**Kick-off: benchtop two-nozzle pick and place machine**

Small electronics firms and development labs place prototypes and short runs by hand. Our dealers want a benchtop surface-mount pick and place machine for them. We plan 400 a year. It is a middle-priced product: cost counts in every choice, but not at the expense of placing parts correctly.

**Work**
- Boards up to 280 x 350 mm, reached everywhere by both nozzles.
- Parts from 0402 chips to 144-lead packages with 0.5 mm lead pitch, up to 4 mm high and 2 g on each nozzle.
- 44 tapes loaded at once: forty of 8 mm and four of 12 mm, to EIA-481, on 178 mm reels. Cover film must be dealt with unattended.
- Some parts come in SO-8 tubes; five should be ready to pick.
- 3,500 parts an hour, each measured optically before it is placed.

**Site**
- An ordinary bench indoors. With reels loaded, the machine takes at most 950 mm in width, 1,200 mm in depth and 400 mm in height.
- At most 70 kg, so that two people can lift it with straps.
- 230 V from a standard IEC lead, 200 W. Customers have no compressed air.
- The operator works beside moving axes. An emergency stop must remove drive power without losing the job, and motion must not return by itself.

**Dealers**
- The machine travels complete, bolted to the floor of a crate, and must stand 1 g sideways.
- Dealers have hand tools only. They must reach plugs, fuses, air filters and pumps without taking the work surface off.

Processes and suppliers are open. Please report any target that you can't reach, with the reason, rather than adjusting it.

**Design reasoning**

Positions are in mm: x to the right from the middle, y back from the deck's front edge, z up from the bench.

**1. What the brief loads**

A 2 g part weighs 0.02 N, so the axes are sized by their own mass. I take 10 m/s², which reaches 600 mm/s in 0.06 s. With an estimated 1.2 kg head and 4 kg for the whole moving bridge, that asks 12 N in x and 40 N in y. Accuracy for 0.5 mm leads comes from stiff guides, two cameras and position feedback.

**2. The board stays still and the head travels**

A moving board table would sweep twice the board's length. That is 700 mm, and with the rear rack (197), the rear tape zone (203) and the tube arm (246) it makes 1,346 mm, over the 1,200 allowed. So the head moves on a gantry over a fixed magnetic table.

**3. Tapes on two sides**

Lanes are 13 mm apart for 8 mm tape and 18 mm for 12 mm tape. In one row they need 40 x 13 + 4 x 18 = 592 mm, but the head travels only 407 mm in x and 437 mm in y. I put 26 lanes on the left and 18 at the rear. The table stands 15 mm above the deck, and deflectors turn the spent tape under it.

**4. One pin feeds every tape**

Forty-four motorised feeders would each need an accurate drive and a calibration. Instead, a solenoid pin on the head enters a sprocket hole and the gantry drags the tape.

Each lane then needs a peel box that takes up the film. Its solenoid turns a 30-tooth wheel by one tooth, 2 mm of film, so two strokes follow each 4 mm tape step. A toothed roller presses the film on the wheel with 6 N. At a friction of 0.2 on both faces it holds 2 x 0.2 x 6 = 2.4 N. The strongest 8 mm seal should ask about 2.0 N after the strip's edge; this is to be tested.

**5. Belts, and both ends of the gantry driven**

A screw of 10 mm lead would turn at 3,600 rpm for 600 mm/s, where a stepper has little torque left. A 16-tooth, 3 mm pitch pulley moves 48 mm a turn and needs 750 rpm.

- **X:** 0.55 N m / 7.64 mm = 72 N at most, 35 N rated, against 12 N.
- **Y:** 1.6 N m / 7.64 mm = 209 N at most, 100 N rated, against 40 N.

The Y guides are 500 mm apart. A belt on one side would skew the gantry whenever the head stood at the other, so a cross shaft drives a second belt. The clamp hubs of its bellows coupling hold at any angle, and there the gantry is set square. Encoders of 1,000 lines give 48 / 4,000 = 0.012 mm a count.

**6. Guides**

The Y shafts are 16 mm and sit in slit aluminium posts, each located by two dowels. The X shafts are 10 mm with 468 mm free between the end blocks. If one carried the whole head with its ends held, it would sag 12 x 468³ / (192 x 210,000 x 491) = 0.06 mm. The nozzles' cushions take up the height. The head also tilts, which moves the tips, about 55 mm below the shafts when they place a part, by about 0.08 mm in y. This repeats along x, so each machine is calibrated: the mark camera follows a straight line on a plate in the board's place, and the controller corrects y by what it reads.

**7. Two nozzles from one lifting motor**

Two lifting motors would add mass to the head. One 0.18 N m motor turns a rocker that pushes down either slide, and springs return them, so both nozzles rise when power fails. At the pick angle of 49° the spring and the pressed part ask about 8 N x 9.8 mm = 0.08 N m, against 0.12 rated.

Each nozzle hangs directly on a hollow-shaft motor, through which its vacuum passes. To reach 1,200° a second in 0.02 s (1,050 rad/s²), a 2 g package 22 mm square asks 0.002 x 0.022² / 6 x 1,050 = 0.0002 N m, against 0.012 rated. The nozzle's tip holds it by friction with only about 0.2 x 0.2 N x 1.25 mm = 0.00005 N m, so such a package must be turned with at most a quarter of that acceleration. At 70 kPa the 2 mm bore lifts 0.22 N, eleven times the heaviest part. A cushion gives way by 1.5 mm, so board height isn't critical.

**8. Base, air and power**

A 10 mm aluminium deck rests on folded 2 mm steel walls and two channels. A casting would need a pattern and heavier walls for 400 a year. Three diaphragm pumps in the base replace site air: one for each nozzle and one to blow parts off.

The stop button opens a relay and a transistor in series on the 24 V drive rail. The computer stays on, and the rail stays off until it is armed on the screen.

**9. Cables and hoses**

The harness rises at the rear right, runs through a chain of 40 mm radius to the gantry and one of 27 mm radius to the head. It is clamped between the two and tied where it leaves the second. Each nozzle's hose makes one loose turn above its motor, to follow its stroke.

**Making**

- **Milled 6061:** deck, posts, blocks, carriage, head plate, tape banks and package tray. Locating seats are cut in common set-ups where possible.
- **Laser-cut and folded sheet:** painted steel outside, stainless for racks, chain trays and most brackets. No press tools are needed.
- **Turned:** axles, rods, nozzles and holders.
- **Moulded:** 17,600 peel boxes and 35,200 reel rollers a year pay for moulds. They have 0.5° draft. The visible head cover is moulded too.
- **Stamped spring strip:** forks, pawls, clicks and tape leaves.
- **Printed nylon:** the reject tray.
- **Bought:** motors, ball bushes, miniature rails, belts, pumps, cameras, computer and supplies.

**Assembly and service**

1. Fit feet, crate tabs, supplies, computer, drivers and pumps to the floor plate, then the walls.
2. Build the head on the bench, slide it on the X shafts and add the end blocks.
3. Thread the Y shafts through the blocks and into the posts. Screw posts and tape banks to the deck from below, then lower the deck on the base.
4. Add the Y motor, racks, cross shaft and table.
5. Fit and tension the Y belts and square the gantry at the coupling. The X drive and chains follow.
6. Connect plugs and hoses through three hatches, and close these last.

**Check against the brief**

- **Board 280 x 350:** met. Both nozzles share 386 x 437 mm.
- **Part range and 0.5 mm leads:** to be tested. Both nozzles reach the upward camera, which measures each part before it is placed. Packages too wide for 12 mm tape have no feeder. They lie on the table in a tray that raises them to board height, since a nozzle stops 5.5 mm above the table. Its four pockets are 23 mm square. Magnets hold it, and at 27 mm in width it fits beside the largest board, which leaves 350 - 280 = 70 mm of the table free.
- **2 g:** met with the larger nozzle, 0.22 N against 0.02 N; sideways, at a friction of 0.2, it holds 0.04 N against the 0.03 N that both axes' acceleration asks. The chip nozzle lifts only 0.009 N, so a second large nozzle, not in the model yet, is to be packed with each machine, for 2 g on both sides at once.
- **4 mm height:** met over the board, where such parts end 5 + 1.6 + 4 = 10.6 mm above the table, below the holders' 11 mm. The lowest part of the head, the pin's guide, passes the board holders by 2 mm.
- **44 tapes:** met, with little to spare in Y travel: 1.5 mm at the rear pick line, and 1.25 mm where the pin enters the front left tape. Unattended peeling is to be tested.
- **Reels:** the diameter is met, as a 178 mm reel clears the nearest rod by 2 mm; the width is missed. The slots are 12.4 and 17.4 mm wide, so reels at EIA-481's width limit don't fit; that is the price of the lane pitch. The widest, 14.4 and 18.4 mm, need lanes of 15.5 and 19.5 mm to turn freely, 40 x 15.5 + 4 x 19.5 = 698 mm in all. The rear row can't grow beside the reject tray, so three of its lanes must move to the left, with a deck and Y axis 29 x 15.5 - 26 x 13 = 112 mm longer, and tubes 112 mm shorter than the 440 mm given below, to keep within the depth; the added mass must be checked against the 70 kg. Will narrower reels do for the buyer?
- **Five tubes:** met in number, but the two left ones lie beyond the downward camera and are taught from the pitch. Whether the shaker moves the parts along the tubes' level ends is to be tested.
- **3,500 an hour:** missed. A pair has 2.06 s. From the left lanes, travel takes (341 + 232 + 216) / 600 = 1.3 s and the nozzle strokes 0.5 s. The remaining 0.2 s can't hold acceleration, two tape feeds and the pictures. Each lane would need a feed motor that works while the head travels, and the axes more speed, still to be worked out. As 44 motors are dear, we ask the buyer whether a lower rate would do.
- **Size:** met, at most 822 wide with the X belt tightened, 1,053 deep without tubes and 360 high. A fitted tube 500 mm long would stick out beyond its arm, to a depth of about 1,250, and miss the limit of 1,200. So five tubes of 440 mm, to be refilled from the long ones, are to come with the machine, and must still be added to the model: 1,250 - 60 = 1,190 mm, with about 12 parts fewer in each.
- **Mass:** estimated at 60 kg; to be weighed.
- **230 V, 200 W:** a C14 inlet takes the IEC lead; the draw is to be measured.
- **No site air:** met by the three pumps.
- **Stop:** the circuit provides for it; to be tested. The open axes have no guard and push with up to 209 N, so a risk assessment must settle before release whether they need one.
- **Crate, 1 g:** 60 x 9.81 / 4 = 147 N on each tab, about 115 MPa at its weakest section, against about 205 where the steel yields; to be tested with the crate bolts tightened, which bend the tabs further. Gantry and head have no brakes and would slide, so they need transport locks, which the model lacks.
- **Service:** the motion board's plugs and fuses and the air filters lie behind the hatches. Two jobs are to be tried: reaching the computer's plugs, between the two channels, and changing a pump, whose hatch lies behind the rear rack's reels and whose far screw is 273 mm in from the rear.
- **Cost:** not costed; to be priced before release.

Two more limits follow from the compact head and deck. The nozzles are 20.5 mm apart, so two 22 mm packages can't be carried together. The reject tray's mouth is 19 mm wide, so a faulty package of that size goes back into its pocket on the table, which the controller then skips.

**Rate and reel width: not settled in the model**

The model that follows has neither of these changes. Its release waits for the buyer's word on both, since either could alter racks and deck.

design.py (build123d, millimetres) builds the pieces and their assembly, and ends with product, the parts list, where each made piece names the folder of its shop programs. Its other words: bodies: what moves as one, the first standing still; joins: how the copies of a body hold; joints: a tree, each at 0 in the pose drawn; stops: copies that meet at the end of a range; couples: gears, screws, belts and cables; followers: pushed along until they touch; plucks: bent aside at the tip; springs: their two ends; cables: drawn only; order: each copy with the way it comes from, and how far; show: about six seconds of the product at work; slings: cloth or cord fast to two bodies; yearly: how many are made in a year; spec: the ratings, loads, sizes and flows of such a product; drives: what moves each axis; tools: tool points with their payload. Part 1 of 5:

FILE: design.py
"""Benchtop two-nozzle SMD pick and place machine with 44 tape lanes."""
import math
from collections import defaultdict
from contextlib import contextmanager
from functools import cache

from build123d import *


UP, DOWN, LEFT, RIGHT, FRONT, BACK = (0, 0, 1), (0, 0, -1), (-1, 0, 0), (1, 0, 0), (0, -1, 0), (0, 1, 0)
SIDES = (-1, 1)
COARSE = {2: 0.4, 2.5: 0.45, 3: 0.5, 4: 0.7, 5: 0.8}  # ISO metric pitch
CLEAR = {2: 2.4, 2.5: 2.9, 3: 3.4, 4: 4.5, 5: 5.5}  # ISO 273 medium
SINK = {2: 4.2, 3: 6.2, 4: 8, 5: 9.5}  # counterbores for ISO 4762
LEAD_IN = 0.4  # chamfer at the mouth of a seat
DOWEL_FLOAT = 1  # of two dowels one stands in a hole, and one in a slot that points at it and is this much longer each way
BEARING_PRESS = 0.01  # a ball bearing's seat is bored H7 this much under size, between J7 and K7; in the posts the ring goes in with retaining compound
BUSH_PLAY, BEARING_PLAY = 0.03, 0.05  # ball bushes, and the bearing that steadies the Y motor's shaft, slip in and are bonded in line with their shafts


def sin(degrees):
    return math.sin(math.radians(degrees))


def cos(degrees):
    return math.cos(math.radians(degrees))


def tan(degrees):
    return math.tan(math.radians(degrees))


def spot(point, way=UP, x=None):
    """A place whose z points along way."""
    return Plane(origin=point, z_dir=way, x_dir=x).location


def grid(dx, dy, x=0, y=0):
    """The four corners of a hole pattern about (x, y)."""
    return [(x + i * dx / 2, y + j * dy / 2) for i in SIDES for j in SIDES]


# ---------------------------------------------------------------- base; y = 0 is the deck's front edge
BASE_W = 570
DECK_D = 610  # with the leaning front the base is 650 deep
FLOOR_Z, FLOOR_T, WALL_H, DECK_T = 15, 8, 150, 10
FLOOR_TOP = FLOOR_Z + FLOOR_T
DECK_UNDER = FLOOR_TOP + WALL_H
DECK_Z = DECK_UNDER + DECK_T
LEAN = 15
FRONT_Y = -WALL_H * tan(LEAN)
WALL_T, WALL_R, FLANGE = 2, 2, 24
NUT_IN = 14  # clinch nuts from a wall's outside
CLINCH_HOLE = 5.4  # for M4 self-clinching nuts
SIDE_NUT_Y = (110, 300, 530)
FRONT_NUT_X = (-273, -95, 95, 273)
REAR_NUT_X = (-273, -70, 70, 150)
RIB_X, RIB_Y, RIB_NUT_Y = 105, (50, 570), (210, 380)  # two channels carry the deck
RIB_PORTS, RIB_PORT_D, RIB_PORT_Z = (75, 230, 300, 530), 40, 50  # cable ways, for grommets 40 x 32
VENT_Y, VENT_PITCH, VENTS, VENT_L, VENT_W = 160, 6, 20, 60, 2  # in the left wall, too narrow for a 2.5 probe
WALL_PORT_D, WALL_PORT_BORE = 20, 16  # a rack's plug passes its grommet
HATCH, HATCH_T, HATCH_OPEN, HATCH_SCREWS = (200, 116), 1.5, (170, 100), (184, 50)  # one in the rear panel, for the pumps
HATCH_Y = (200, 470)  # and two in the right wall: plugs and fuses, drivers and air filters
SIDE_PORT = (480, 120)  # y, z of the left rack's cable
REAR_PORT = (128, 120)  # x, z of the rear rack's cable
FEET = [(s * 263, y) for y in (-10, 575) for s in SIDES]
FOOT_D, FOOT_H, FOOT_SEAT = 28, 13, 4
TAB_T, TAB_W, TAB_SCREW, TAB_STEP, TAB_OUT = 2, 30, -22, 20, 46  # from the foot's middle
OVERLAY_T, OVERLAY_EDGE, BEZEL = 0.5, 5.3, 4  # it leaves a rim of the panel bare round the screen

# on the front panel: x, and the distance up the slope from its lower corner
PANEL = Plane(origin=(0, FRONT_Y, 0), x_dir=RIGHT, z_dir=(0, -cos(LEAN), sin(LEAN)))
PANEL_L = WALL_H / cos(LEAN)
SCREEN_AT, SCREEN_W, SCREEN_H = (109.5, 81), 160, 124
SCREEN_STUDS = grid(188, 90, *SCREEN_AT)
STOP_AT, STOP_HOLE, STOP_D, STOP_TRAVEL = (232, 100), 22.3, 35, 5
START_AT, START_HOLE, START_D = (-10, 33), 12.2, 16
USB_AT, USB_W, USB_L = (235, 34), 25, 48
USB_STUDS = [(USB_AT[0] + s * 18, USB_AT[1]) for s in SIDES]
STOP_TERMINALS = grid(10, 28)  # of its two contacts
STUD_HOLE, EAR_T = 3, 2
SCREEN_DEEP, USB_DEEP, STOP_DEEP = 14, 20, 47  # behind the panel

# on the rear panel: x, z above the floor plate
INLET_AT, INLET_CUT, INLET_SCREWS = (-200, 75), (27.5, 47.5), 40
INLET_PINS = [(-7, -15.5), (7, -15.5), (0, -11.5)]  # live, neutral, earth
FAN_AT, FAN_S, FAN_T, FAN_HOLES, FAN_SLOT = (200, 75), 60, 25, 50, 4

# on the floor plate
SUPPLY_24_AT, SUPPLY_24, SUPPLY_24_HOLES = (-190, 410), (115, 215, 30), (50, 150)
SUPPLY_12_AT, SUPPLY_12, SUPPLY_12_HOLES = (-190, 170), (82, 99, 30), (50, 55)
COMPUTER_AT, COMPUTER, COMPUTER_HOLES = (0, 150), (130, 150, 45), (144, 110)
DRIVER_AT, DRIVER, DRIVER_HOLES = [(185, 345), (185, 440)], (118, 75, 34), 110
MOTION_AT, MOTION_BOARD, MOTION_HOLES, MOTION_LIFT = (185, 200), (120, 130), (110, 120), 10
TRAY_AT, TRAY, TRAY_HOLES, TRAY_T = (0, 410), (150, 190), (128, 168), 3
PUMP_AT, PUMP_HOLES = [(x, -35) for x in (-42, 0, 42)], 76
VALVE_AT, VALVE_HOLES = [(x, 45) for x in (-42, 0)], 32
TEE_AT, TEE_Z, TEE_ARM = (PUMP_AT[2][0] + 7, VALVE_AT[1][1] + 8), 104, 9  # parts the blow pump's air between both valves, and hangs in its hoses
FILTER_AT, FILTER_HOLES = [(230, 515), (250, 515)], 36  # just behind a hatch
EARTH_AT = (-240, 560)  # the inlet's earth; each panel and the deck have a wire of their own to the bare floor plate
REAR_STUD, SIDE_STUD, FRONT_STUD, DECK_EARTH = (-150, 40), (80, 40), (-170, 40), (-190, 272)  # along a panel, and up it; on the deck x, y
FLOOR_EARTHS = {"rear": (-150, 550, 90), "front": (-170, 30, -90), "Left wall": (-225, 80, 180), "Right wall": (225, 80, 0), "deck": (-190, 272, 180)}  # x, y, turn
TERMINAL_PITCH, TERMINAL_H, PORT_H = 9.5, 20, 38  # screw terminals and hose barbs, above the units' feet
BUFFER_D, BUFFER_H, BUFFER_HOLE = 15, 15, 5
BOARD_T = 1.6

# ---------------------------------------------------------------- deck
TABLE_X, TABLE_Y, TABLE_T, TABLE_LIFT = (-128, 222), (20, 405), 3, 15
PILLAR_D, PILLARS = 5, [(x, y) for x in (-110, 46, 192) for y in (35, 220, 376)]  # in the gaps between the tapes of both banks
TABLE_Z = DECK_Z + TABLE_LIFT + TABLE_T
HOLDER_H, HOLDER_STEP = 11, 5  # a board lies on the step; the head clears parts 5 high on it
BAR_L, BAR_W, BAR_MAGNETS = 92, 14, 64
BAR_AT = [(-76, 103, 0), (137, 235, 180), (-70, 259, 180)]  # x, y, turn
PIN_D, PIN_AT = 10, [(x, 97) for x in (83, 121, 164, 197)]
PACKAGE_TRAY_AT, PACKAGE_TRAY, POCKETS, POCKET, POCKET_PITCH = (172, 346), (102, 27, 8), 4, 23, 25  # for packages too wide for 12 mm tape
MAGNET_D, MAGNET_H = 6, 3
CAMERA_AT, WINDOW_D, GLASS_D, GLASS_T = (172, 444), 28, 34, 2
LIGHT_S, LIGHT_OPEN, LIGHT_HOLES, LIGHT_LIFT = 46, 22, 38, 5
HANGER_T, HANGER_DROP, HANGER_W, HANGER_SPAN, HANGER_SCREWS, CAMERA_HOLES = 2, 45, 30, 50, 72, 20
REJECT_AT, REJECT = (135.5, 444), (22, 40, 20)
HARNESS_AT, HARNESS_D = (273, 599), 16
DECK_PORTS = [(205, 472), (-165.5, 49), (170, 580), (235, 540)]  # light, stick feeder, Y motor, home sensor
DECK_PORT_D = 14  # a three-way plug passes the sleeve

# stick feeder for five tubes, and the arm that the tubes rest on
STICK_AT, STICK, STICK_LANES, STICK_PITCH = (-165.5, 33), (58, 50, 13), 5, 9.6
TUBE_W, TUBE_DEEP, TUBE_END = 8.4, 3, 13  # an SO-8 tube, 8 x 4, stands 1 proud of its way, and its mouth butts on the way's end
PART_W, PART_DEEP, PART_L = 6.6, 2.5, 6  # beyond the mouth one part lies open, level with the tube's inside
TUBE_CLAMP, TUBE_CLAMP_T, PAD_T = (STICK[0], 8), 2, 2  # holds the tubes level in the track, from where they spring up over both rods
TUBE_CLAMP_Y, TUBE_CLAMP_SCREWS = -19, 52
STICK_BUFFERS, STICK_STUD, STICK_SINK = [(0, -16), (-19, 16), (19, 16)], 6, 4.2  # screwed from below, so that the ways stay smooth
SHAKER_D, SHAKER_L, SHAKER_HOLES = 11, 28, 38
APRON_X, APRON_W, APRON_T, APRON_H, APRON_FOOT, APRON_Y = -167.5, 54, 1.2, 16.5, 13, 5.5
APRON_SLOTS = [(s * 20.5, 9.5) for s in SIDES]
REST_X, REST_T, REST_SCREWS = -195, 3, [(-211, 16), (-211, 44)]
REST_RODS, REST_ROD_L = [(-235, 74), (-125, 44)], 60  # y, z above the deck
REST_WASHER = (7, 3.2, 0.5)  # ISO 7089 M3 on each rod's free end keeps the tubes on
ROD_D = 6

# ---------------------------------------------------------------- Y axis
Y_SPAN, Y_SHAFT_D, Y_SHAFT_Z, Y_PULLEY_Z = 500, 16, 239, 226
POST_W, POST_D, POST_H, SLIT = 28, 24, 71, 1.5
POST_Y, Y_CENTRES = 22, 558
REAR_POST_Y = POST_Y + Y_CENTRES
MOTOR_POST_D, MOTOR_POST_H = 58, 75
POST_SCREWS, MOTOR_POST_SCREWS = [(s * 7, 0) for s in SIDES], [(0, s * 16) for s in SIDES]
POST_DOWELS = [(0, s * 7) for s in SIDES]  # set the Y shafts parallel
PINCH_Y, PINCH_Z = 6, 67.5
BEARING_D, BEARING_W, AXLE_D, AXLE_HOLE = 16, 5, 8, 8.4  # 688
COLLAR_D, COLLAR_L, SPACER_L = 10.5, 3, 2  # they bear on the inner rings only
FLAT_DEPTH = 0.5
BELT_PITCH, PULLEY_TEETH = 3, 16  # HTD 3M: 48 mm a turn, 0.0075 mm a microstep
PITCH_R = PULLEY_TEETH * BELT_PITCH / (2 * math.pi)
BELT_BACK, BELT_LAND, BELT_TOOTH = 0.85, 0.38, 1.15
Y_BELT_W, X_BELT_W = 10, 12
PULLEY_D, PULLEY_FLANGE, PULLEY_HUB = 20, 1.5, 7.5
Y_PULLEY_X = Y_SPAN / 2 + POST_W / 2 + SPACER_L
NEMA23_S, NEMA23_HOLES, NEMA23_PILOT, NEMA23_FLANGE = 56.4, 47.14, 38.1, 5
Y_MOTOR_L, X_MOTOR_L, ENCODER_L = 66, 41, 10
Y_MOTOR_X = Y_SPAN / 2 - POST_W / 2
COUPLING_D, COUPLING_L, COUPLING_HUB = 20, 26, 9  # clamps plain shaft ends at any angle, which sets the gantry square
COUPLING_X = Y_MOTOR_X - Y_MOTOR_L - ENCODER_L - 2 - COUPLING_L / 2
COUPLING_GAP = COUPLING_L - 2 * COUPLING_HUB
HOME_Z, HOME_HOLES = 33, 14
STOP_RING_L = 3

# ---------------------------------------------------------------- gantry; its origin lies midway between the X shafts
GANTRY_Y, X_SHAFT_Z = 130, 263
GANTRY = Pos(0, GANTRY_Y, X_SHAFT_Z)
X_SHAFT_D, X_SHAFT_L, X_SHAFT_Y = 10, 528, 21
BLOCK_W, BLOCK_L, BLOCK_LOW, BLOCK_TOP = 32, 66, -41, 17
BUSH_Z = Y_SHAFT_Z - X_SHAFT_Z
Y_BUSH_D, Y_BUSH_L, X_BUSH_D, X_BUSH_L = 28, 37, 19, 55  # LM16UU, LM10LUU
LOCK_X = 8  # the screws that lock the X shafts, from a block's middle
X_CENTRES = 559.5
X_MOTOR_X = X_CENTRES - Y_SPAN / 2
IDLER_DEEP, IDLER_KEEPERS = 22, [(0, s * 10.3) for s in SIDES]  # the X idler's bearings stand 17 apart, and two screw heads keep them in
PLATE_T, PLATE_SCREWS = 6, [(9, s * 10) for s in SIDES]
PLATE_IN, PLATE_OUT = 0.5, 3  # the X motor's travel, which takes up two teeth of belt
# Each belt is an open length. Its ends lie in toothed slots, where the pretension keeps every tooth on one flank, so there is no play
GRIP_TEETH, CLAMP_SLOT, CLAMP_SCREWS, CLAMP_NECK = 6, 12.6, 10, 11
GRIP_L = GRIP_TEETH * BELT_PITCH + 1
X_CLAMP_T, Y_CLAMP_T, GRIP_H = 15, 14, 18
TENSIONER_AT, JACKS = 8 * BELT_PITCH, [(s * 5, Y_CLAMP_T / 2) for s in SIDES]  # two screws draw a Y belt's other end toward its clamp, by up to 8
Y_CLAMP_Z = -5  # its screws
Y_CLAMP_REACH = X_SHAFT_Z + Y_CLAMP_Z - Y_PULLEY_Z - PITCH_R
X_CLAMP_Y = 14  # its screws
X_CLAMP_REACH = X_CLAMP_Y - PITCH_R
INNER_X = Y_SPAN / 2 - BLOCK_W / 2
SCALE_T, SCALE_H, SCALE_Y, SCALE_TAB = 2, 16, 22, 26
SCALE_SLITS, SCALE_SLIT = [-19 + 57 * k for k in range(-2, 5)], (2.5, 6)
HOME_NOTCH = (-210, -189)  # X is at home where the light stays on for longer than a slit, 14 before the left stop
SCALE_SCREWS = [(y, BLOCK_LOW + 3.5) for y in (1, 11)]  # y, z
CHAIN_H, CHAIN_W, CHAIN_PITCH, CHAIN_WALL, CHAIN_SCREWS = 12, 22, 19, 1.5, 10
DUCT_T, DUCT_W, DUCT_H, DUCT_Z = 1.5, 27, 10, 12  # the trays that carry the chains; DUCT_Z is the floor of the gantry's
X_CHAIN_Y = BLOCK_L / 2 + DUCT_W / 2
X_CHAIN_END, X_LOOP_X, X_LOOP_R = 226, -193, 27
DUCT_SCREW_Z = 8  # the heads lie below the X chain, which runs on past the tray's left end
DUCT_SCREWS = [(s * x, DUCT_SCREW_Z) for s in SIDES for x in (238, 246)]  # x, z
Y_CHAIN_X, Y_CHAIN_Z, Y_LOOP_Y, Y_LOOP_R = 267, 2, 42, 40  # at the front stop one link still lies straight behind the loop
Y_DUCT_Y, Y_DUCT_Z, Y_CHAIN_END = (390, 586), 317, 580
BRACKET_T = 3
MAST_X, MAST_SCREWS, MAST_REACH = (240, 284), [(250, 22), (250, 40)], 48  # screws: x, z above the deck
SHOE_SCREWS, SHOE_END = [(x, BLOCK_TOP - PLATE_T / 2) for x in (260, 274)], -41
SADDLE_X, SADDLE_WAY, SADDLE_W, SADDLE_FOOT, SADDLE_HOLES = 272.5, (19, 5), 8, 3, 29  # clamps the harness between both chains, under the X belt
SADDLE_SCREWS = [(SADDLE_X + s * SADDLE_HOLES / 2, 0) for s in SIDES]

# ---------------------------------------------------------------- head; its origin lies between the X shafts too
HEAD_X = -79
HEAD = GANTRY * Pos(HEAD_X, 0, 0)
COVER_W, COVER_T, COVER_Y, COVER_LOW, COVER_TOP = 52, 2, (-82, 30), -17, 97
LAMPS = [(s * 10, 56) for s in SIDES]  # x, z
HEAD_W = COVER_W - 2 * COVER_T - 0.4
CARRIAGE_Y, CARRIAGE_Z = (-34, 32.5), (COVER_LOW, 26.5)
HEAD_PLATE_T, HEAD_PLATE_Z = 6, (-33, 84)
FACE_Y = CARRIAGE_Y[0] - HEAD_PLATE_T
HEAD_SCREWS, HEAD_DOWELS = [(s * 17, 18) for s in SIDES], [(s * 8, 14.5) for s in SIDES]  # x, z
COVER_SCREW_Z = (-9, 55)
NOZZLE_X, Z_STROKE = 10.25, 13
RAIL_Z, RAIL_L, RAIL_PITCH, RAIL_HIGH, RUNNER_L, RUNNER_HOLES = -10, 40, 15, 8, 22.5, (12, 8)  # MGN7C
RAIL_SINK, RAIL_W, RUNNER_W = 2.3, 7, 17
DATUM_H = 1.2  # each rail is pushed against two dowels, and each slide's lip against its runner
RAIL_TOP = RAIL_Z + RAIL_L / 2
RUNNER_Z = RAIL_TOP - RUNNER_L / 2
SLIDE_W, SLIDE_T, SLIDE_FOOT, SLIDE_LOW, SLIDE_CAP = 20, 4, 3, -21, 4.5
NEMA8_S, NEMA8_L, NEMA8_HOLES, NEMA8_PILOT, SPINDLE_D = 20, 30, 16, 15, 5
INLET_H = 11  # of the air inlet on a nozzle's motor
BARB_Z = SLIDE_LOW + SLIDE_FOOT + NEMA8_L + INLET_H
NOZZLE_Y = FACE_Y - RAIL_HIGH - SLIDE_T - 0.5 - NEMA8_S / 2
CHUCK_D, CHUCK_L, CHUCK_LOW, CHUCK_SEAT = 9, 18, -38, 5
CHUCK_WEB, AIR_D = 1, 2.5  # between the motor's shaft and the cushion
PLUNGER_D, PLUNGER_L, SOCKET_L = SPINDLE_D - 0.03, 7.5, 3.8  # slides in the holder, sealed by its fit
SHANK_D, SHANK_L, NOZZLE_L, RING_Z = 3.5, 3.6, 5.5, 2  # from the holder's mouth; fully down, a tip is 1.5 below the tapes' top
CHIP_TIP, IC_TIP = (0.7, 0.4), (3, 2)  # outside and bore: at -70 kPa the first lifts an 0402, the second 0.22 N, fifteen times a 144-lead package
NECK_D, GRIP_D, GRIP_T = 4.6, 6, 1  # a nozzle pushes into either plunger by hand; its O-ring seals it and holds it with 3 to 6 N
RECOIL, DOG_Z, DOG_D = 1.5, 6.4, 1  # the plunger gives way against its cushion; a dog point in its keyway turns it and keeps both in
KEYWAY_W, KEYWAY_R = 1.1, 1.8
CUSHION_D, CUSHION_WIRE, CUSHION_FREE = 4.2, 0.35, 7  # presses a part down with 1.9 to 3 N; the vacuum pulls back with 1.4
CUSHION_L = CHUCK_L - CHUCK_SEAT - CHUCK_WEB - PLUNGER_L
NEMA14_S, NEMA14_L, NEMA14_HOLES, NEMA14_PILOT, Z_MOTOR_Z = 35.2, 34, 26, 22, 59
ROCKER_R, ROCKER_T, ROCKER_SWING, ROLLER_D, ROLLER_W = 15, 6, 60, 7, 3  # 683 rollers
ROCKER_Y, FLAG_T = FACE_Y - 1, 2
SLIDE_TOP = Z_MOTOR_Z - ROLLER_D / 2
SEAT_T, SEAT_W, SEAT_SCREWS = 7.5, 42, [(0, 16), (0, 30)]
SEAT_TOP = SLIDE_TOP - SLIDE_CAP - Z_STROKE
SPRING_X, SPRING_D, SPRING_WIRE, SPRING_L, SPRING_FREE = 16, 5, 0.5, 35, 45
SPRING_Y, SPRING_Z = FACE_Y - SEAT_T / 2, SLIDE_TOP - SLIDE_CAP - SPRING_L
Z_GATE_SCREWS = [(s * 7, 80) for s in SIDES]
X_GATE_HOLES = 17
HEAD_BOARD, HEAD_BOARD_Z, HEAD_BOARD_POSTS, HEAD_BOARD_LIFT = (41, 56), 56, [(s * 16, 79) for s in SIDES], 35
GUIDE_W, GUIDE_LOW, GUIDE_SCREWS = 12, -49, [(0, -29), (0, -22)]
DRAG_Y, DRAG_STROKE, DRAG_COIL, DRAG_COIL_Z = -2.5, 10, (16, 14, 30), -10.5
DRAG_BASE, DRAG_HOLES, DRAG_WALL, GUIDE_FLOOR = 7.9, 15, 4, -42  # the solenoid's base from its axis, and the wall that carries it
DRAG_L, DRAG_TIP, PIN_SENSOR_AT = 38, -47, (-13, -43)  # the sensor: y, z
PIN_MAGNET_Z = GUIDE_FLOOR + DRAG_STROKE + 0.5  # stands at the sensor only while the pin is up
EYE_AT, EYE_D, EYE_Z, EYE_CLIP_H = (32, -47), 10, (-1, 22), 11  # the mark camera
EYE_TOE = 2  # the clip's step lies on the head plate's face
ARM_W, ARM_BACK, ARM_Z, ARM_SCREWS = 40, 37, 62, [(s * 15, 23) for s in SIDES]  # carries the X chain's end
ARM_TIE_AT, ARM_TIE_REACH, ARM_TIE_D, ARM_TIE_EYE = (8.5, 55.5), 10, 8.2, 3  # ties the harness down where it leaves that chain

X_RANGE = [s * (INNER_X - STOP_RING_L - X_BUSH_L / 2) - HEAD_X for s in SIDES]
Y_RANGE = [POST_Y + POST_D / 2 + STOP_RING_L + Y_BUSH_L - GANTRY_Y, REAR_POST_Y - MOTOR_POST_D / 2 - STOP_RING_L - Y_BUSH_L - GANTRY_Y]

# ---------------------------------------------------------------- racks and banks: x runs toward the table, y across the lanes
NARROW, WIDE = 13, 18  # lane pitch
LANE_W = {NARROW: 8.4, WIDE: 12.4}  # for 8 and 12 mm tape (EIA-481)
LANE_START = 4
# the left tapes must all pass in front of the rear bank, so that their peel boxes stop 100 short of the rack's far plate
RACK_LANES = {"Left": [NARROW] * 26, "Rear": [NARROW] * 14 + [WIDE] * 4}
RACK_SPAN = {"Left": 448, "Rear": 280}
RACK_AT = {"Left": Pos(-BASE_W / 2, 60, 0), "Rear": Pos(-140, DECK_D, 0) * Rot(0, 0, -90)}
BANK_AT = {"Left": RACK_AT["Left"] * Pos(76, 0, DECK_Z), "Rear": RACK_AT["Rear"] * Pos(123, 0, DECK_Z)}  # nozzles, drag pin and mark camera reach every lane
RACK_T = 3
# x, z: reels of 178 (EIA-481) lie on the first two rods, and go in between the first and the last; for that they are spread by up to 5
RACK_LOW, RACK_RODS = 58, [(-159, 63), (-53, 63), (-14, 161), (-11, 213), (-37, 204), (-105, 243)]
RACK_EYE, RACK_EYE_D = (-105, 142), 14
RACK_WINDOWS = [  # four corners each, and a point on the curved side between the last and the first
    ([(-77, 207), (-83, 166), (-113, 174), (-118, 211)], (-98, 212)),
    ([(-37, 163), (-73.5, 156), (-75.5, 125), (-42, 109)], (-34, 139)),
    ([(-68, 81), (-87, 114.5), (-117, 111), (-128, 76)], (-102, 72.5))]
MOUNT_T, MOUNT_SCREWS, MOUNT_BOLTS = 14, [(-21, 186), (-7, 191)], (9, 20)
PEEL_AT, PEEL_TILT = (-134, 262), 38  # between the end screws of the bar that carries the peel boxes
PEEL_BAR_X, PEEL_BAR_T, PEEL_BAR_SCREWS = (-12.5, 17.5), 12, 16
PEEL_BOARD, PEEL_BOARD_X, PEEL_BOARD_POSTS, PEEL_BOARD_LIFT = (262, 34), 9, (-126, -63, 0, 63, 126), 5  # one board of 26 lanes serves both racks
SPOOL_D, SPOOL_HUB, SPOOL_FLANGE = 13, 9, 0.6  # slots 12.4 and 17.4 wide; for wider reels a row's collar is set back
SPOOL_PLAY = 3.5  # between a row of dry nylon rollers and its collar, as room to swell in
ROD_COLLAR = (12, 8)  # DIN 705 A 6
BUS_D, TIES = 4, (110, 250)  # a rack's cable, and where it is tied to the last rod
BANK_W, BANK_H, BANK_FLOOR, BANK_LEDGE = 58, 25, 16, 14  # the lanes take pockets 6.5 deep (EIA-481)
BANK_DROP, BANK_LOW, BANK_FIX = 36, 9, 24  # from there on the floor falls away under the leaf's tail and the spent tape; screws and dowels stand before it
BANK_DOWEL_D, BANK_DOWEL_L, BANK_DOWEL_OUT, BANK_DOWEL_DEEP = 6, 16, 6, 7  # pressed into the deck, from which they stand out
STRIP_X, STRIP_W, STRIP_T = 31, 10, 1  # the film peels back over the strip's inner edge, which is rounded
DEFLECTOR_X, DEFLECTOR_FLAT, DEFLECTOR_L, DEFLECTOR_ANGLE = 54, (50, 59), 23, 27  # its apron ends below the table's edge
PICK_X = 40
LEAF_T, LEAF_W, LEAF_SCREW, LEAF_END, LEAF_FREE = 0.3, 7.6, 5, 53, 3  # bent 3 degrees further, it presses a paper tape with 1.2 N and the deepest with 4

# peel box: x toward the machine, y up from the bar's middle, z across the lane
BOX_X, BOX_TOP, BOX_WALL, LID_T, BOX_GAP = (-38, 21), 53, 1.6, 2, 0.2
BOX_HEEL = (-28, 14)  # this corner is cut off to let a reel by
BOX_FILLET = BOX_WALL / 2  # between its walls, and at their feet
BOX_GATE, LID_GATE = ((PEEL_BAR_X[1] + BOX_X[1]) / 2, -5), (-16, 41)  # under the lug, and inside the lid beside the coil, where their vestiges meet nothing
DRAFT = 0.5
WHEEL_AT, WHEEL_R, WHEEL_ROOT, WHEEL_TEETH, WHEEL_AXLE = (15, 42), 9.5, 8.4, 30, 4  # one tooth a stroke takes up 2 mm of film, so two strokes follow each step of the tape
WHEEL_HUB, WHEEL_Z = 7.4, 2.9
LID_SCREWS = [WHEEL_AT, (-8.5, 47), (-32.5, 47.5)]
PEEL_MODULE, NIP_TEETH, NIP_ANGLE, NIP_STUB, NIP_CORE = 0.6, 12, 42, 3.8, 2  # the roller meshes with the wheel, so both drive the film and crimp it
NIP_FLANK = [(2.95, 0.24), (3.3, 0.25), (3.6, 0.21), (4.05, 0.09)]  # radius, and half a tooth as a share of the pitch; the film fills the play
NIP_CENTRES = PEEL_MODULE * (WHEEL_TEETH + NIP_TEETH) / 2
NIP_AT = (WHEEL_AT[0] + NIP_CENTRES * cos(NIP_ANGLE), WHEEL_AT[1] + NIP_CENTRES * sin(NIP_ANGLE))
FORK_T, FORK_ROOT, FORK_KNEE, FORK_WINDOW = 0.5, 4.5, (27.5, 16), 24
# The knee is bent so many degrees further, and the roller presses with 6 N (wide: 7.4). At a friction of 0.2 on each face the film holds 2.4 N (3.0), and more for its crimp;
# the strongest seal of EIA-481, 1.0 N (1.3), asks 2.0 N (2.6) after the strip's edge and the rod
FORK_FREE = 15
CLICK_T, CLICK_TIP = 0.3, 35.6  # reaches 0.7 into the teeth
COIL_AT, COIL, COIL_CORE, COIL_STROKE = (-14, 24), (30, 20, 9), 5, 3.5  # the pawl sweeps 22 degrees: a tooth of 12, and 10 for play and its own give
PAWL_X, PAWL_T, PAWL_W, PAWL_TIP = 4.5, 0.15, 7, (12.1, 33.1)
PAWL_RIB_AT, PAWL_RIB = (10, 30.5), (10, 1.2)  # beside the pawl of a wide box, along its whole stroke
LEAD_X = -15  # where the coil's leads leave

# where the boards take their plugs
SWITCHED = ["left pump", "right pump", "blow pump", "left valve", "right valve", "fan", "light", "shaker"]
MOTION_PLUGS = {name: (12 * k - 42, 56) for k, name in enumerate(SWITCHED)} | {
    "supply": (-40, -56), "stop": (-21, -56), "usb": (-5, -56), "home": (11, -56), "left vacuum": (26, -56), "right vacuum": (41, -56),
    "y power": (-52, -24), "x power": (-52, -8), "y driver": (-52, 11), "x driver": (-52, 32), "Left rack": (52, -22), "Rear rack": (52, -4), "head": (52, 14)}
STOP_PINS = (-5, -2.5, 2.5, 5)  # of five, so that the stop button's plug fits nowhere else
HEAD_PLUGS = {"bus": (0, -23), "z motor": (-12.5, -16.5), "drag coil": (15, -15), "left turn": (-12, 23), "right turn": (12, 23),
              "x gate": (-16.5, 3), "z gate": (6.5, -15.5), "pin sensor": (16.5, 3)}
COIL_PLUGS, BUS_PLUG, LIGHT_PLUG = [(117 - 9 * k, 11) for k in range(26)], (-120, 11), (19, 0)


def lanes(rack):
    """Each lane of a rack: where it starts, and its pitch."""
    return [(LANE_START + sum(RACK_LANES[rack][:k]), pitch) for k, pitch in enumerate(RACK_LANES[rack])]


def bank_length(rack):
    return sum(RACK_LANES[rack]) + 2 * LANE_START


def lands(rack):
    return [start for start, _ in lanes(rack)] + [bank_length(rack) - LANE_START]


def bank_screws(rack):
    return [(BANK_FIX, y) for y in (35, bank_length(rack) / 2, bank_length(rack) - 35)]


def bank_dowels(rack):
    return [(BANK_FIX, y) for y in (20, bank_length(rack) - 20)]


def mount_y(rack):
    """The middles of the two blocks that hang a rack on the deck."""
    return RACK_T + MOUNT_T / 2, RACK_SPAN[rack] - RACK_T - MOUNT_T / 2


def peel_frame(y=0):
    return spot((PEEL_AT[0], y, PEEL_AT[1]), FRONT, (cos(PEEL_TILT), 0, sin(PEEL_TILT)))


def pulley_length(belt):
    return PULLEY_FLANGE + belt + 1 + PULLEY_HUB


def box_depth(pitch):
    return pitch - BOX_GAP - LID_T


def on_deck(place, x, y):
    """Where a point of a rack or bank lies on the deck."""
    p = (place * Pos(x, y, 0)).position
    return round(p.X, 3), round(p.Y, 3)


def shifted(origin, points):
    return [(origin[0] + x, origin[1] + y) for x, y in points]


POSTS = [(-Y_SPAN / 2, POST_Y), (Y_SPAN / 2, POST_Y), (-Y_SPAN / 2, REAR_POST_Y)]
MOTOR_POST = (Y_SPAN / 2, REAR_POST_Y)
SIDE_NUTS = [(s * (BASE_W / 2 - NUT_IN), y) for s in SIDES for y in SIDE_NUT_Y]
RIB_NUTS = [(s * (RIB_X - NUT_IN), y) for s in SIDES for y in RIB_NUT_Y]
REAR_NUTS = [(x, DECK_D - NUT_IN) for x in REAR_NUT_X]
TOP_NUTS = [(x, NUT_IN) for x in FRONT_NUT_X] + REAR_NUTS + SIDE_NUTS + RIB_NUTS
LOW_FRONT_X = (-220, -75, 75, 220)
LOW_REAR_X = (-220, -75, 75, 220)
LOW_NUTS = [(x, FRONT_Y + NUT_IN + 2) for x in LOW_FRONT_X] + [(x, DECK_D - NUT_IN) for x in LOW_REAR_X] + SIDE_NUTS + RIB_NUTS
TAB_SCREWS = [(x + math.copysign(1, x) * TAB_SCREW, y) for x, y in FEET]
SUPPLY_24_SCREWS, SUPPLY_12_SCREWS = grid(*SUPPLY_24_HOLES, *SUPPLY_24_AT), grid(*SUPPLY_12_HOLES, *SUPPLY_12_AT)
UNIT_SCREWS = grid(*COMPUTER_HOLES, *COMPUTER_AT) + [(x + s * DRIVER_HOLES / 2, y) for x, y in DRIVER_AT for s in SIDES]
EARTH_SCREWS = [EARTH_AT] + [p[:2] for p in FLOOR_EARTHS.values()]
TRAY_SCREWS = [(x, y + s * gap / 2) for spots, gap in ((PUMP_AT, PUMP_HOLES), (VALVE_AT, VALVE_HOLES)) for x, y in spots for s in SIDES]
FILTER_SCREWS = [(x, y + s * FILTER_HOLES / 2) for x, y in FILTER_AT for s in SIDES]
POST_HOLES = [p for post in POSTS for p in shifted(post, POST_SCREWS)] + shifted(MOTOR_POST, MOTOR_POST_SCREWS)
POST_PINS = [p for post in POSTS + [MOTOR_POST] for p in shifted(post, POST_DOWELS)]
BANK_HOLES = [on_deck(BANK_AT[r], *p) for r in BANK_AT for p in bank_screws(r)]
BANK_DOWELS = [on_deck(BANK_AT[r], *p) for r in BANK_AT for p in bank_dowels(r)]
MOUNT_HOLES = [on_deck(RACK_AT[r], x, y) for r in RACK_AT for y in mount_y(r) for x in MOUNT_BOLTS]
HANGER_HOLES = [(CAMERA_AT[0], CAMERA_AT[1] + s * HANGER_SCREWS / 2) for s in SIDES]
APRON_SCREWS = [(APRON_X + x, APRON_Y + 9) for x, _ in APRON_SLOTS]
Y_CHAIN_FIX = [(Y_CHAIN_X + s * CHAIN_SCREWS / 2, Y_CHAIN_END - 7) for s in SIDES]
Y_CHAIN_TOW = [(Y_CHAIN_X + s * CHAIN_SCREWS / 2, SHOE_END - 7) for s in SIDES]
X_CHAIN_FIX = [(X_CHAIN_END - 7, X_CHAIN_Y + s * CHAIN_SCREWS / 2) for s in SIDES]
X_CHAIN_TOW = [(-7, X_CHAIN_Y + s * CHAIN_SCREWS / 2) for s in SIDES]
RAIL_SCREWS = [(s * NOZZLE_X, RAIL_Z + k * RAIL_PITCH) for s in SIDES for k in (-1, 0, 1)]
RAIL_DOWELS = [(s * (NOZZLE_X - RAIL_W / 2 - 1), RAIL_Z + k * RAIL_PITCH) for s in SIDES for k in SIDES]
PEEL_BAR_HOLES = [(PEEL_AT[0] + s * PEEL_BAR_SCREWS / 2 * cos(PEEL_TILT), PEEL_AT[1] + s * PEEL_BAR_SCREWS / 2 * sin(PEEL_TILT)) for s in SIDES]
HEAD_BOARD_HOLES = [(x, HEAD_BOARD_Z - z) for x, z in HEAD_BOARD_POSTS]
HEAD_BOARD_LAMPS = [(x, HEAD_BOARD_Z - z) for x, z in LAMPS]
PEEL_BOARD_HOLES = [(x, 0) for x in PEEL_BOARD_POSTS]
BOX_OUTLINE = [(BOX_X[0], BOX_HEEL[1], 0), (BOX_HEEL[0], PEEL_BAR_T / 2, 0), (PEEL_BAR_X[1], PEEL_BAR_T / 2, 0), (PEEL_BAR_X[1], -5), (BOX_X[1], -5), (BOX_X[1], 46),
               (13, BOX_TOP), (BOX_X[0], BOX_TOP)]
FORK_X, FORK_EYE, FORK_CURL = BOX_X[1] + CLICK_T, NIP_STUB / 2 + 0.1, 250
FORK_LEAN = 90 - math.degrees(math.atan2(NIP_AT[1] - FORK_KNEE[1], NIP_AT[0] - FORK_KNEE[0]) - math.asin(FORK_EYE / math.dist(NIP_AT, FORK_KNEE)))
Y_AXLE_L = POST_W + SPACER_L + pulley_length(Y_BELT_W)
X_AXLE_L = IDLER_DEEP + SPACER_L + pulley_length(X_BELT_W)
Y_HUB_X = Y_PULLEY_X + pulley_length(Y_BELT_W)
CROSS_L = COUPLING_X - COUPLING_GAP / 2 + Y_HUB_X


# ================================================================ features
def block(x, y, z, mode=Mode.ADD):
    """A box between the limits given on each axis; one number stands for that size about the origin."""
    limits = [sorted(v) if isinstance(v, tuple) else (-v / 2, v / 2) for v in (x, y, z)]
    with Locations(tuple((a + b) / 2 for a, b in limits)):
        Box(*(b - a for a, b in limits), mode=mode)


def boss(points, way, d, length):
    with Locations(*[spot(p, way) for p in points]):
        Cylinder(d / 2, length, align=(Align.CENTER, Align.CENTER, Align.MIN))


def drill(points, way, d, depth, lead=0):
    """Holes from a face that looks along way, with a chamfer of lead at the mouth."""
    with Locations(*[spot(p, way) for p in points]):
        Cylinder(d / 2, depth, align=(Align.CENTER, Align.CENTER, Align.MAX), mode=Mode.SUBTRACT)
        if lead:
            Cone(d / 2, d / 2 + lead, lead, align=(Align.CENTER, Align.CENTER, Align.MAX), mode=Mode.SUBTRACT)


def tap(points, way, m, depth):
    """Blind threads, with the tap drill two pitches deeper."""
    drill(points, way, m - COARSE[m], depth + 2 * COARSE[m])
    drill(points, way, m, depth)


def counterbore(points, way, m, depth, sink):
    drill(points, way, CLEAR[m], depth)
    drill(points, way, SINK[m], sink)


def countersink(points, way, m, depth):
    """For ISO 10642."""
    drill(points, way, CLEAR[m], depth, lead=(2.24 * m - CLEAR[m]) / 2)


def at_z(points, z):
    return [(x, y, z) for x, y in points]


def at_y(points, y):
    return [(x, y, z) for x, z in points]


def at_x(points, x):
    return [(x, y, z) for y, z in points]


def outline(points, plane=Plane.XY, radius=0):
    """A polygon; radius rounds all corners, or a third number rounds that one."""
    corners = [(*p, radius)[:3] for p in points]
    if sum(a[0] * b[1] - b[0] * a[1] for a, b in zip(corners, corners[1:] + corners[:1])) < 0:
        corners.reverse()
    with BuildSketch(plane) as sketch:
        Polygon(*[c[:2] for c in corners], align=None)
        for x, y, r in corners:
            if r:
                fillet(sketch.vertices().sort_by_distance((x, y, 0))[0], r)
    return sketch.sketch


def drafted(points, plane, height):
    """A polygon that stands on plane, with a mould's draft on every flank."""
    with BuildPart() as prism:
        extrude(outline(points, plane), height)
        draft(prism.faces().filter_by(plane, reverse=True), plane, DRAFT)
    return prism.part


def bent(points, t, r, plane):
    """The section of a folded sheet: points follow one face, the metal lies to their left, r is the inner radius."""
    ways = [(Vector(b) - Vector(a)).normalized() for a, b in zip(points, points[1:])]
    near, far = [], []
    for p, a, b in zip(points, ways[:1] + ways, ways + ways[-1:]):
        q = Vector(p) + Vector(-a.Y - b.Y, a.X + b.X) * (t / (1 + a.dot(b)))
        turn = a.cross(b).Z
        radii = (0, 0) if abs(turn) < 1e-9 else (r + t, r) if turn > 0 else (r, r + t)
        near.append((*p, radii[0]))
        far.append((q.X, q.Y, radii[1]))
    return outline(near + far[::-1], plane)


def turned(profile):
    """Revolves (radius, z) about z."""
    revolve(outline(profile, Plane.XZ), Axis.Z)


def slots(points, length, width, plane=Plane.XY, angle=0):
    with BuildSketch(plane) as sketch:
        with Locations(*points):
            SlotOverall(length, width, rotation=angle)
    return sketch.sketch


def panes(points, w, h, r, plane=Plane.XY):
    with BuildSketch(plane) as sketch:
        with Locations(*points):
            RectangleRounded(w, h, r)
    return sketch.sketch


def hexagon(flats, z, height, mode=Mode.ADD):
    corners = [(flats / 2 / cos(30) * cos(a), flats / 2 / cos(30) * sin(a)) for a in range(0, 360, 60)]
    extrude(outline(corners, Plane.XY.offset(z)), height, mode=mode)


def rod(d, z0, z1, edge=0.5):
    turned([(0, z0), (d / 2 - edge, z0), (d / 2, z0 + edge), (d / 2, z1 - edge), (d / 2 - edge, z1), (0, z1)])


# ================================================================ base
def make_floor_plate():
    with BuildPart() as plate:
        extrude(panes([(0, (FRONT_Y + DECK_D) / 2)], BASE_W, DECK_D - FRONT_Y, 2), FLOOR_T)
        drill(at_z(LOW_NUTS + SUPPLY_24_SCREWS, FLOOR_T), UP, CLEAR[4], FLOOR_T)
        drill(at_z(SUPPLY_12_SCREWS, FLOOR_T), UP, CLEAR[3], FLOOR_T)
        drill(at_z(FEET, FLOOR_T), UP, 5, FLOOR_T)
        drill(at_z(TAB_SCREWS + UNIT_SCREWS + grid(*TRAY_HOLES, *TRAY_AT) + EARTH_SCREWS, FLOOR_T), UP, 4, FLOOR_T)
        drill(at_z(grid(*MOTION_HOLES, *MOTION_AT) + FILTER_SCREWS, FLOOR_T), UP, 3, FLOOR_T)
    return plate.part


def make_shipping_tab():
    """Its origin is the foot's screw, on the floor plate's underside."""
    with BuildPart() as tab:
        drop = 0.5 - FLOOR_Z
        extrude(bent([(TAB_SCREW - 8, -TAB_T), (TAB_STEP - TAB_T, -TAB_T), (TAB_STEP - TAB_T, drop), (TAB_OUT, drop)], TAB_T, WALL_R, Plane.XZ), TAB_W / 2, both=True)
        fillet(tab.edges().filter_by(Axis.Z).group_by(Axis.X)[-1], 4)
        drill([(0, 0, 0)], UP, CLEAR[5], TAB_T)
        drill([(TAB_SCREW, 0, 0)], UP, CLEAR[4], TAB_T)
        drill([(TAB_OUT - 10, 0, 0)], UP, 9, FLOOR_Z)  # crate bolt M8
    return tab.part


def front_openings(plane, depth, rim=0):
    extrude(panes([SCREEN_AT], SCREEN_W + 2 * rim, SCREEN_H + 2 * rim, 4 + rim, plane), -depth, mode=Mode.SUBTRACT)
    extrude(slots([USB_AT], USB_L + 0.4, USB_W + 0.4, plane, 90), -depth, mode=Mode.SUBTRACT)
    drill([plane.from_local_coords(STOP_AT)], plane.z_dir, STOP_HOLE, depth)
    drill([plane.from_local_coords(START_AT)], plane.z_dir, START_HOLE, depth)


def make_front_panel():
    with BuildPart() as panel:
        extrude(bent([(FLANGE, WALL_H), (0, WALL_H), (FRONT_Y, 0), (FRONT_Y + FLANGE + 2, 0)], WALL_T, WALL_R, Plane.YZ), BASE_W / 2, both=True)
        front_openings(PANEL, WALL_T)
        drill([PANEL.from_local_coords(p) for p in SCREEN_STUDS + USB_STUDS], PANEL.z_dir, STUD_HOLE, WALL_T)
        drill([PANEL.from_local_coords(FRONT_STUD)], PANEL.z_dir, 4, WALL_T)
        drill(at_z(TOP_NUTS[:4], WALL_H), UP, CLINCH_HOLE, WALL_T)
        drill(at_z(LOW_NUTS[:4], 0), DOWN, CLINCH_HOLE, WALL_T)
    return panel.part


def make_overlay():
    with BuildPart() as film:
        extrude(panes([(0, PANEL_L / 2 + 1.1)], BASE_W - 1, PANEL_L - 2 * OVERLAY_EDGE + 2.2, 1), OVERLAY_T)
        front_openings(Plane.XY.offset(OVERLAY_T), OVERLAY_T, BEZEL)
    return film.part


def hatch_openings(places, plane):
    """In a wall whose outside is plane."""
    middles = [(x, WALL_H / 2) for x in places]
    extrude(panes(middles, *HATCH_OPEN, 8, plane), WALL_T, both=True, mode=Mode.SUBTRACT)
    drill([plane.from_local_coords((*p, WALL_T)) for middle in middles for p in grid(*HATCH_SCREWS, *middle)], plane.z_dir, CLINCH_HOLE, 2 * WALL_T)


def make_hatch():
    with BuildPart() as hatch:
        extrude(panes([(0, 0)], *HATCH, 5), HATCH_T)
        drill(at_z(grid(*HATCH_SCREWS), 0), DOWN, CLEAR[4], HATCH_T)
    return hatch.part


def make_rear_panel():
    with BuildPart() as panel:
        extrude(bent([(-FLANGE, 0), (0, 0), (0, WALL_H), (-FLANGE, WALL_H)], WALL_T, WALL_R, Plane.YZ), BASE_W / 2, both=True)
        block((HARNESS_AT[0] - HARNESS_D, BASE_W), (-FLANGE, 0), (WALL_H - WALL_T - WALL_R, WALL_H), Mode.SUBTRACT)
        extrude(panes([INLET_AT], *INLET_CUT, 1, Plane.XZ), WALL_T, mode=Mode.SUBTRACT)
        drill([(INLET_AT[0] + s * INLET_SCREWS / 2, 0, INLET_AT[1]) for s in SIDES], BACK, CLEAR[3], WALL_T)
        for k, length in zip(range(-3, 4), (30, 44, 52, 56, 52, 44, 30)):
            extrude(slots([(FAN_AT[0], FAN_AT[1] + 7.5 * k)], length, FAN_SLOT, Plane.XZ), WALL_T, mode=Mode.SUBTRACT)
        hatch_openings([0], Plane.XZ)
        drill(at_y(grid(FAN_HOLES, FAN_HOLES, *FAN_AT), 0), BACK, CLEAR[4], WALL_T)
        drill(at_y([REAR_PORT], 0), BACK, WALL_PORT_D, WALL_T)
        drill(at_y([REAR_STUD], 0), BACK, 4, WALL_T)
        drill([(x, -NUT_IN, WALL_H) for x in REAR_NUT_X], UP, CLINCH_HOLE, WALL_T)
        drill([(x, -NUT_IN, 0) for x in LOW_REAR_X], DOWN, CLINCH_HOLE, WALL_T)
    return panel.part


def channel(y0, y1, nuts):
    """A wall with its outside on x = 0 and both flanges toward +x."""
    extrude(bent([(FLANGE, WALL_H), (0, WALL_H), (0, 0), (FLANGE, 0)], WALL_T, WALL_R, Plane.XZ.offset(-y1)), y1 - y0)
    drill([(NUT_IN, y, WALL_H) for y in nuts], UP, CLINCH_HOLE, WALL_H)


@cache
def side_wall():
    with BuildPart() as wall:
        ends, low, gap = (FLANGE + 1, DECK_D - FLANGE - 1), WALL_T + WALL_R, (WALL_T + 0.3) / cos(LEAN)
        channel(*ends, SIDE_NUT_Y)
        front = [(FRONT_Y + gap + z * tan(LEAN), z) for z in (low, WALL_H - low)]
        extrude(outline([*front, (DECK_D - WALL_T - 0.3, WALL_H - low), (DECK_D - WALL_T - 0.3, low)], Plane.YZ), WALL_T)
        drill(at_x([SIDE_STUD], 0), LEFT, 4, WALL_T)
    return wall.part


def make_left_wall():
    with BuildPart() as wall:
        add(side_wall())
        vents = [(VENT_Y + VENT_PITCH * k, WALL_H / 2) for k in range(VENTS)]
        extrude(slots(vents, VENT_L, VENT_W, Plane.YZ, 90), WALL_T, mode=Mode.SUBTRACT)
        drill(at_x([SIDE_PORT], 0), LEFT, WALL_PORT_D, WALL_T)
    return wall.part


def make_right_wall():
    with BuildPart() as wall:
        add(mirror(side_wall(), Plane.YZ, mode=Mode.PRIVATE))
        hatch_openings(HATCH_Y, Plane.YZ)
    return wall.part


def make_stiffener():
    with BuildPart() as rib:
        channel(*RIB_Y, RIB_NUT_Y)
        drill([(0, y, z) for y in RIB_PORTS for z in (RIB_PORT_Z, WALL_H - RIB_PORT_Z)], LEFT, RIB_PORT_D, WALL_T)
    return rib.part


def make_pump_tray():
    with BuildPart() as tray:
        extrude(panes([(0, 0)], *TRAY, 8), TRAY_T)
        drill(at_z(grid(*TRAY_HOLES), TRAY_T), UP, CLEAR[4], TRAY_T)
        drill(at_z(TRAY_SCREWS, TRAY_T), UP, 3, TRAY_T)
    return tray.part

def make_deck():
    with BuildPart() as deck:
        extrude(panes([(0, DECK_D / 2)], BASE_W, DECK_D, 2), DECK_T)
        drill(at_z(TOP_NUTS, 0), DOWN, CLEAR[4], DECK_T)
        counterbore(at_z(POST_HOLES + BANK_HOLES, 0), DOWN, 5, DECK_T, 5.5)
        counterbore(at_z(shifted(STICK_AT, STICK_BUFFERS), 0), DOWN, 4, DECK_T, STICK_SINK)
        drill(at_z(POST_PINS, 0), DOWN, 4, DECK_T)
        drill(at_z(BANK_DOWELS, 0), DOWN, BANK_DOWEL_D, DECK_T)
        drill(at_z(MOUNT_HOLES + REST_SCREWS + [DECK_EARTH], 0), DOWN, 4, DECK_T)
        drill(at_z(PILLARS + grid(LIGHT_HOLES, LIGHT_HOLES, *CAMERA_AT) + HANGER_HOLES + APRON_SCREWS + [REJECT_AT], 0), DOWN, 3, DECK_T)
        drill(at_z([CAMERA_AT], 0), DOWN, WINDOW_D, DECK_T)
        drill(at_z([CAMERA_AT], 0), DOWN, GLASS_D + 0.2, GLASS_T)
        drill(at_z([HARNESS_AT], 0), DOWN, HARNESS_D, DECK_T, LEAD_IN)
        drill(at_z(DECK_PORTS, 0), DOWN, DECK_PORT_D, DECK_T, LEAD_IN)
    return deck.part


def make_table():
    with BuildPart() as table:
        extrude(panes([(sum(TABLE_X) / 2, sum(TABLE_Y) / 2)], TABLE_X[1] - TABLE_X[0], TABLE_Y[1] - TABLE_Y[0], 3), TABLE_T)
        countersink(at_z(PILLARS, TABLE_T), UP, 3, TABLE_T)
    return table.part


def make_board_bar():
    with BuildPart() as bar:
        block(BAR_L, BAR_W, (0, HOLDER_H))
        block(BAR_L, (BAR_W / 2 - 4, BAR_W), (HOLDER_STEP, HOLDER_H), Mode.SUBTRACT)
        drill([(s * BAR_MAGNETS / 2, 0, 0) for s in SIDES], DOWN, MAGNET_D + 0.1, MAGNET_H)
    return bar.part


def make_board_pin():
    with BuildPart() as pin:
        rod(PIN_D, 0, HOLDER_H, 0.3)
        block(PIN_D, (1, PIN_D), (HOLDER_STEP, HOLDER_H), Mode.SUBTRACT)
        drill([(0, 0, 0)], DOWN, MAGNET_D + 0.1, MAGNET_H)
    return pin.part


def make_package_tray():
    """The floor of its pockets lies as high as a board's upper face."""
    with BuildPart() as tray:
        length, w, high = PACKAGE_TRAY
        block(length, w, (0, high))
        pockets = [(POCKET_PITCH * (k - (POCKETS - 1) / 2), 0) for k in range(POCKETS)]
        extrude(panes(pockets, POCKET, POCKET, 1.6, Plane.XY.offset(HOLDER_STEP + BOARD_T)), high, mode=Mode.SUBTRACT)
        drill([(s * BAR_MAGNETS / 2, 0, 0) for s in SIDES], DOWN, MAGNET_D + 0.1, MAGNET_H)
    return tray.part


def make_camera_hanger():
    with BuildPart() as hanger:
        half, wing = HANGER_SPAN / 2, HANGER_SCREWS / 2 + 6
        hat = [(-wing, -HANGER_T), (-half, -HANGER_T), (-half, -HANGER_DROP), (half, -HANGER_DROP), (half, -HANGER_T), (wing, -HANGER_T)]
        extrude(bent(hat, HANGER_T, HANGER_T, Plane.YZ), HANGER_W / 2, both=True)
        drill([(0, s * gap / 2, 0) for s in SIDES for gap in (HANGER_SCREWS, CAMERA_HOLES)], UP, CLEAR[3], HANGER_DROP)
    return hanger.part


def make_reject_tray():
    with BuildPart() as tray:
        w, length, high = REJECT
        extrude(panes([(0, 0)], w, length, 4), high)
        extrude(panes([(0, 0)], w - 3, length - 3, 2.5, Plane.XY.offset(3)), high, mode=Mode.SUBTRACT)
        countersink([(0, 0, 3)], UP, 3, 3)
    return tray.part


def make_stick_track():
    with BuildPart() as track:
        w, length, high = STICK
        block(w, length, (0, high))
        ways = [STICK_PITCH * (k - STICK_LANES // 2) for k in range(STICK_LANES)]
        for wide, deep, end in ((TUBE_W, TUBE_DEEP, TUBE_END), (PART_W, PART_DEEP, TUBE_END + PART_L)):
            extrude(panes([(x, end - length / 2) for x in ways], wide, length, 1.6, Plane.XY.offset(high - deep)), deep, mode=Mode.SUBTRACT)
        tap([(s * TUBE_CLAMP_SCREWS / 2, TUBE_CLAMP_Y, high) for s in SIDES], UP, 3, 7.5)
        tap(at_z(STICK_BUFFERS, 0), DOWN, 4, STICK_STUD + 1.1)
        tap([(s * SHAKER_HOLES / 2, 0, 0) for s in SIDES], DOWN, 3, 5)
    return track.part


def clamp_strip(thick):
    with BuildPart() as strip:
        extrude(panes([(0, 0)], *TUBE_CLAMP, 1), thick)
        drill([(s * TUBE_CLAMP_SCREWS / 2, 0, 0) for s in SIDES], DOWN, CLEAR[3], thick)
    return strip.part


def make_tube_clamp():
    return clamp_strip(TUBE_CLAMP_T)


def make_clamp_pad():
    return clamp_strip(PAD_T)


def make_stick_apron():
    with BuildPart() as apron:
        extrude(bent([(0, APRON_H), (0, 0), (14, 0)], APRON_T, APRON_T, Plane.YZ), APRON_W / 2, both=True)
        block(APRON_W - 2 * APRON_FOOT, (0, 14), (0, 3.6), Mode.SUBTRACT)
        extrude(slots(APRON_SLOTS, 8, 4, Plane.XZ, 90), -APRON_T, mode=Mode.SUBTRACT)
        drill([(x - APRON_X, y - APRON_Y, 0) for x, y in APRON_SCREWS], DOWN, CLEAR[3], APRON_T)
    return apron.part


def make_tube_rest():
    """Its origin lies on the deck's front edge, on the face that carries the rods."""
    with BuildPart() as rest:
        extrude(bent([(-24, 0), (0, 0), (0, 26)], REST_T, REST_T, Plane.XZ.offset(-52)), 44)
        with BuildSketch(Plane.YZ) as arm:
            with BuildLine():
                Polyline((-70, 2 * REST_T), (8, 2 * REST_T), (8, 26))
                ThreePointArc((8, 26), (-125, 52), (-232, 86))
                ThreePointArc((-232, 86), (-245, 79), (-244, 67))
                ThreePointArc((-244, 67), (-163, 19), (-70, 2 * REST_T))
            make_face()
        extrude(amount=-REST_T)
        drill(at_x(REST_RODS, 0), RIGHT, CLEAR[3], REST_T)
        drill([(x - REST_X, y, 0) for x, y in REST_SCREWS], DOWN, CLEAR[4], REST_T)
    return rest.part


def tie_rod(length):
    with BuildPart() as bar:
        rod(ROD_D, 0, length, 0.3)
        tap([(0, 0, length)], UP, 3, 8)
        tap([(0, 0, 0)], DOWN, 3, 8)
    return bar.part


def make_rest_rod():
    return tie_rod(REST_ROD_L)


# ================================================================ Y axis
def post_body(depth, high, screws):
    """Clamps a Y shaft; its outer face looks along +x."""
    shaft, axle = Y_SHAFT_Z - DECK_Z, Y_PULLEY_Z - DECK_Z
    block(POST_W, depth, (0, high))
    drill([(0, -depth / 2, shaft)], FRONT, Y_SHAFT_D, depth, LEAD_IN)
    block(SLIT, depth, (shaft, high), Mode.SUBTRACT)
    pinch = [(POST_W / 2, s * PINCH_Y, PINCH_Z) for s in SIDES]
    drill(pinch, RIGHT, 3, POST_W)
    drill(pinch, RIGHT, CLEAR[3], POST_W / 2)
    drill([(POST_W / 2, 0, axle)], RIGHT, AXLE_HOLE, POST_W)
    tap(at_z(screws, 0), DOWN, 5, 13)
    drill(at_z(POST_DOWELS, 0), DOWN, 4, 10)


def bearing_seat(side, d):
    mouth = [(side * POST_W / 2, 0, Y_PULLEY_Z - DECK_Z)]
    drill(mouth, (side, 0, 0), d, BEARING_W, LEAD_IN)
    drill(mouth, (side, 0, 0), 12, BEARING_W + 0.5)  # frees the inner ring


def make_post():
    with BuildPart() as post:
        post_body(POST_D, POST_H, POST_SCREWS)
        for side in SIDES:
            bearing_seat(side, BEARING_D - BEARING_PRESS)
    return post.part


def make_motor_post():
    with BuildPart() as post:
        post_body(MOTOR_POST_D, MOTOR_POST_H, MOTOR_POST_SCREWS)
        bearing_seat(1, BEARING_D + BEARING_PLAY)
        axle = Y_PULLEY_Z - DECK_Z
        drill([(-POST_W / 2, 0, axle)], LEFT, NEMA23_PILOT + 0.1, 2)
        tap(at_x(grid(NEMA23_HOLES, NEMA23_HOLES, 0, axle), -POST_W / 2), LEFT, 4, 8.5)
        tap([(x - MOTOR_POST[0], MOTOR_POST_D / 2, z) for x, z in MAST_SCREWS], BACK, 4, 8)
        tap([(s * HOME_HOLES / 2, -MOTOR_POST_D / 2, HOME_Z) for s in SIDES], FRONT, 3, 6)
    return post.part
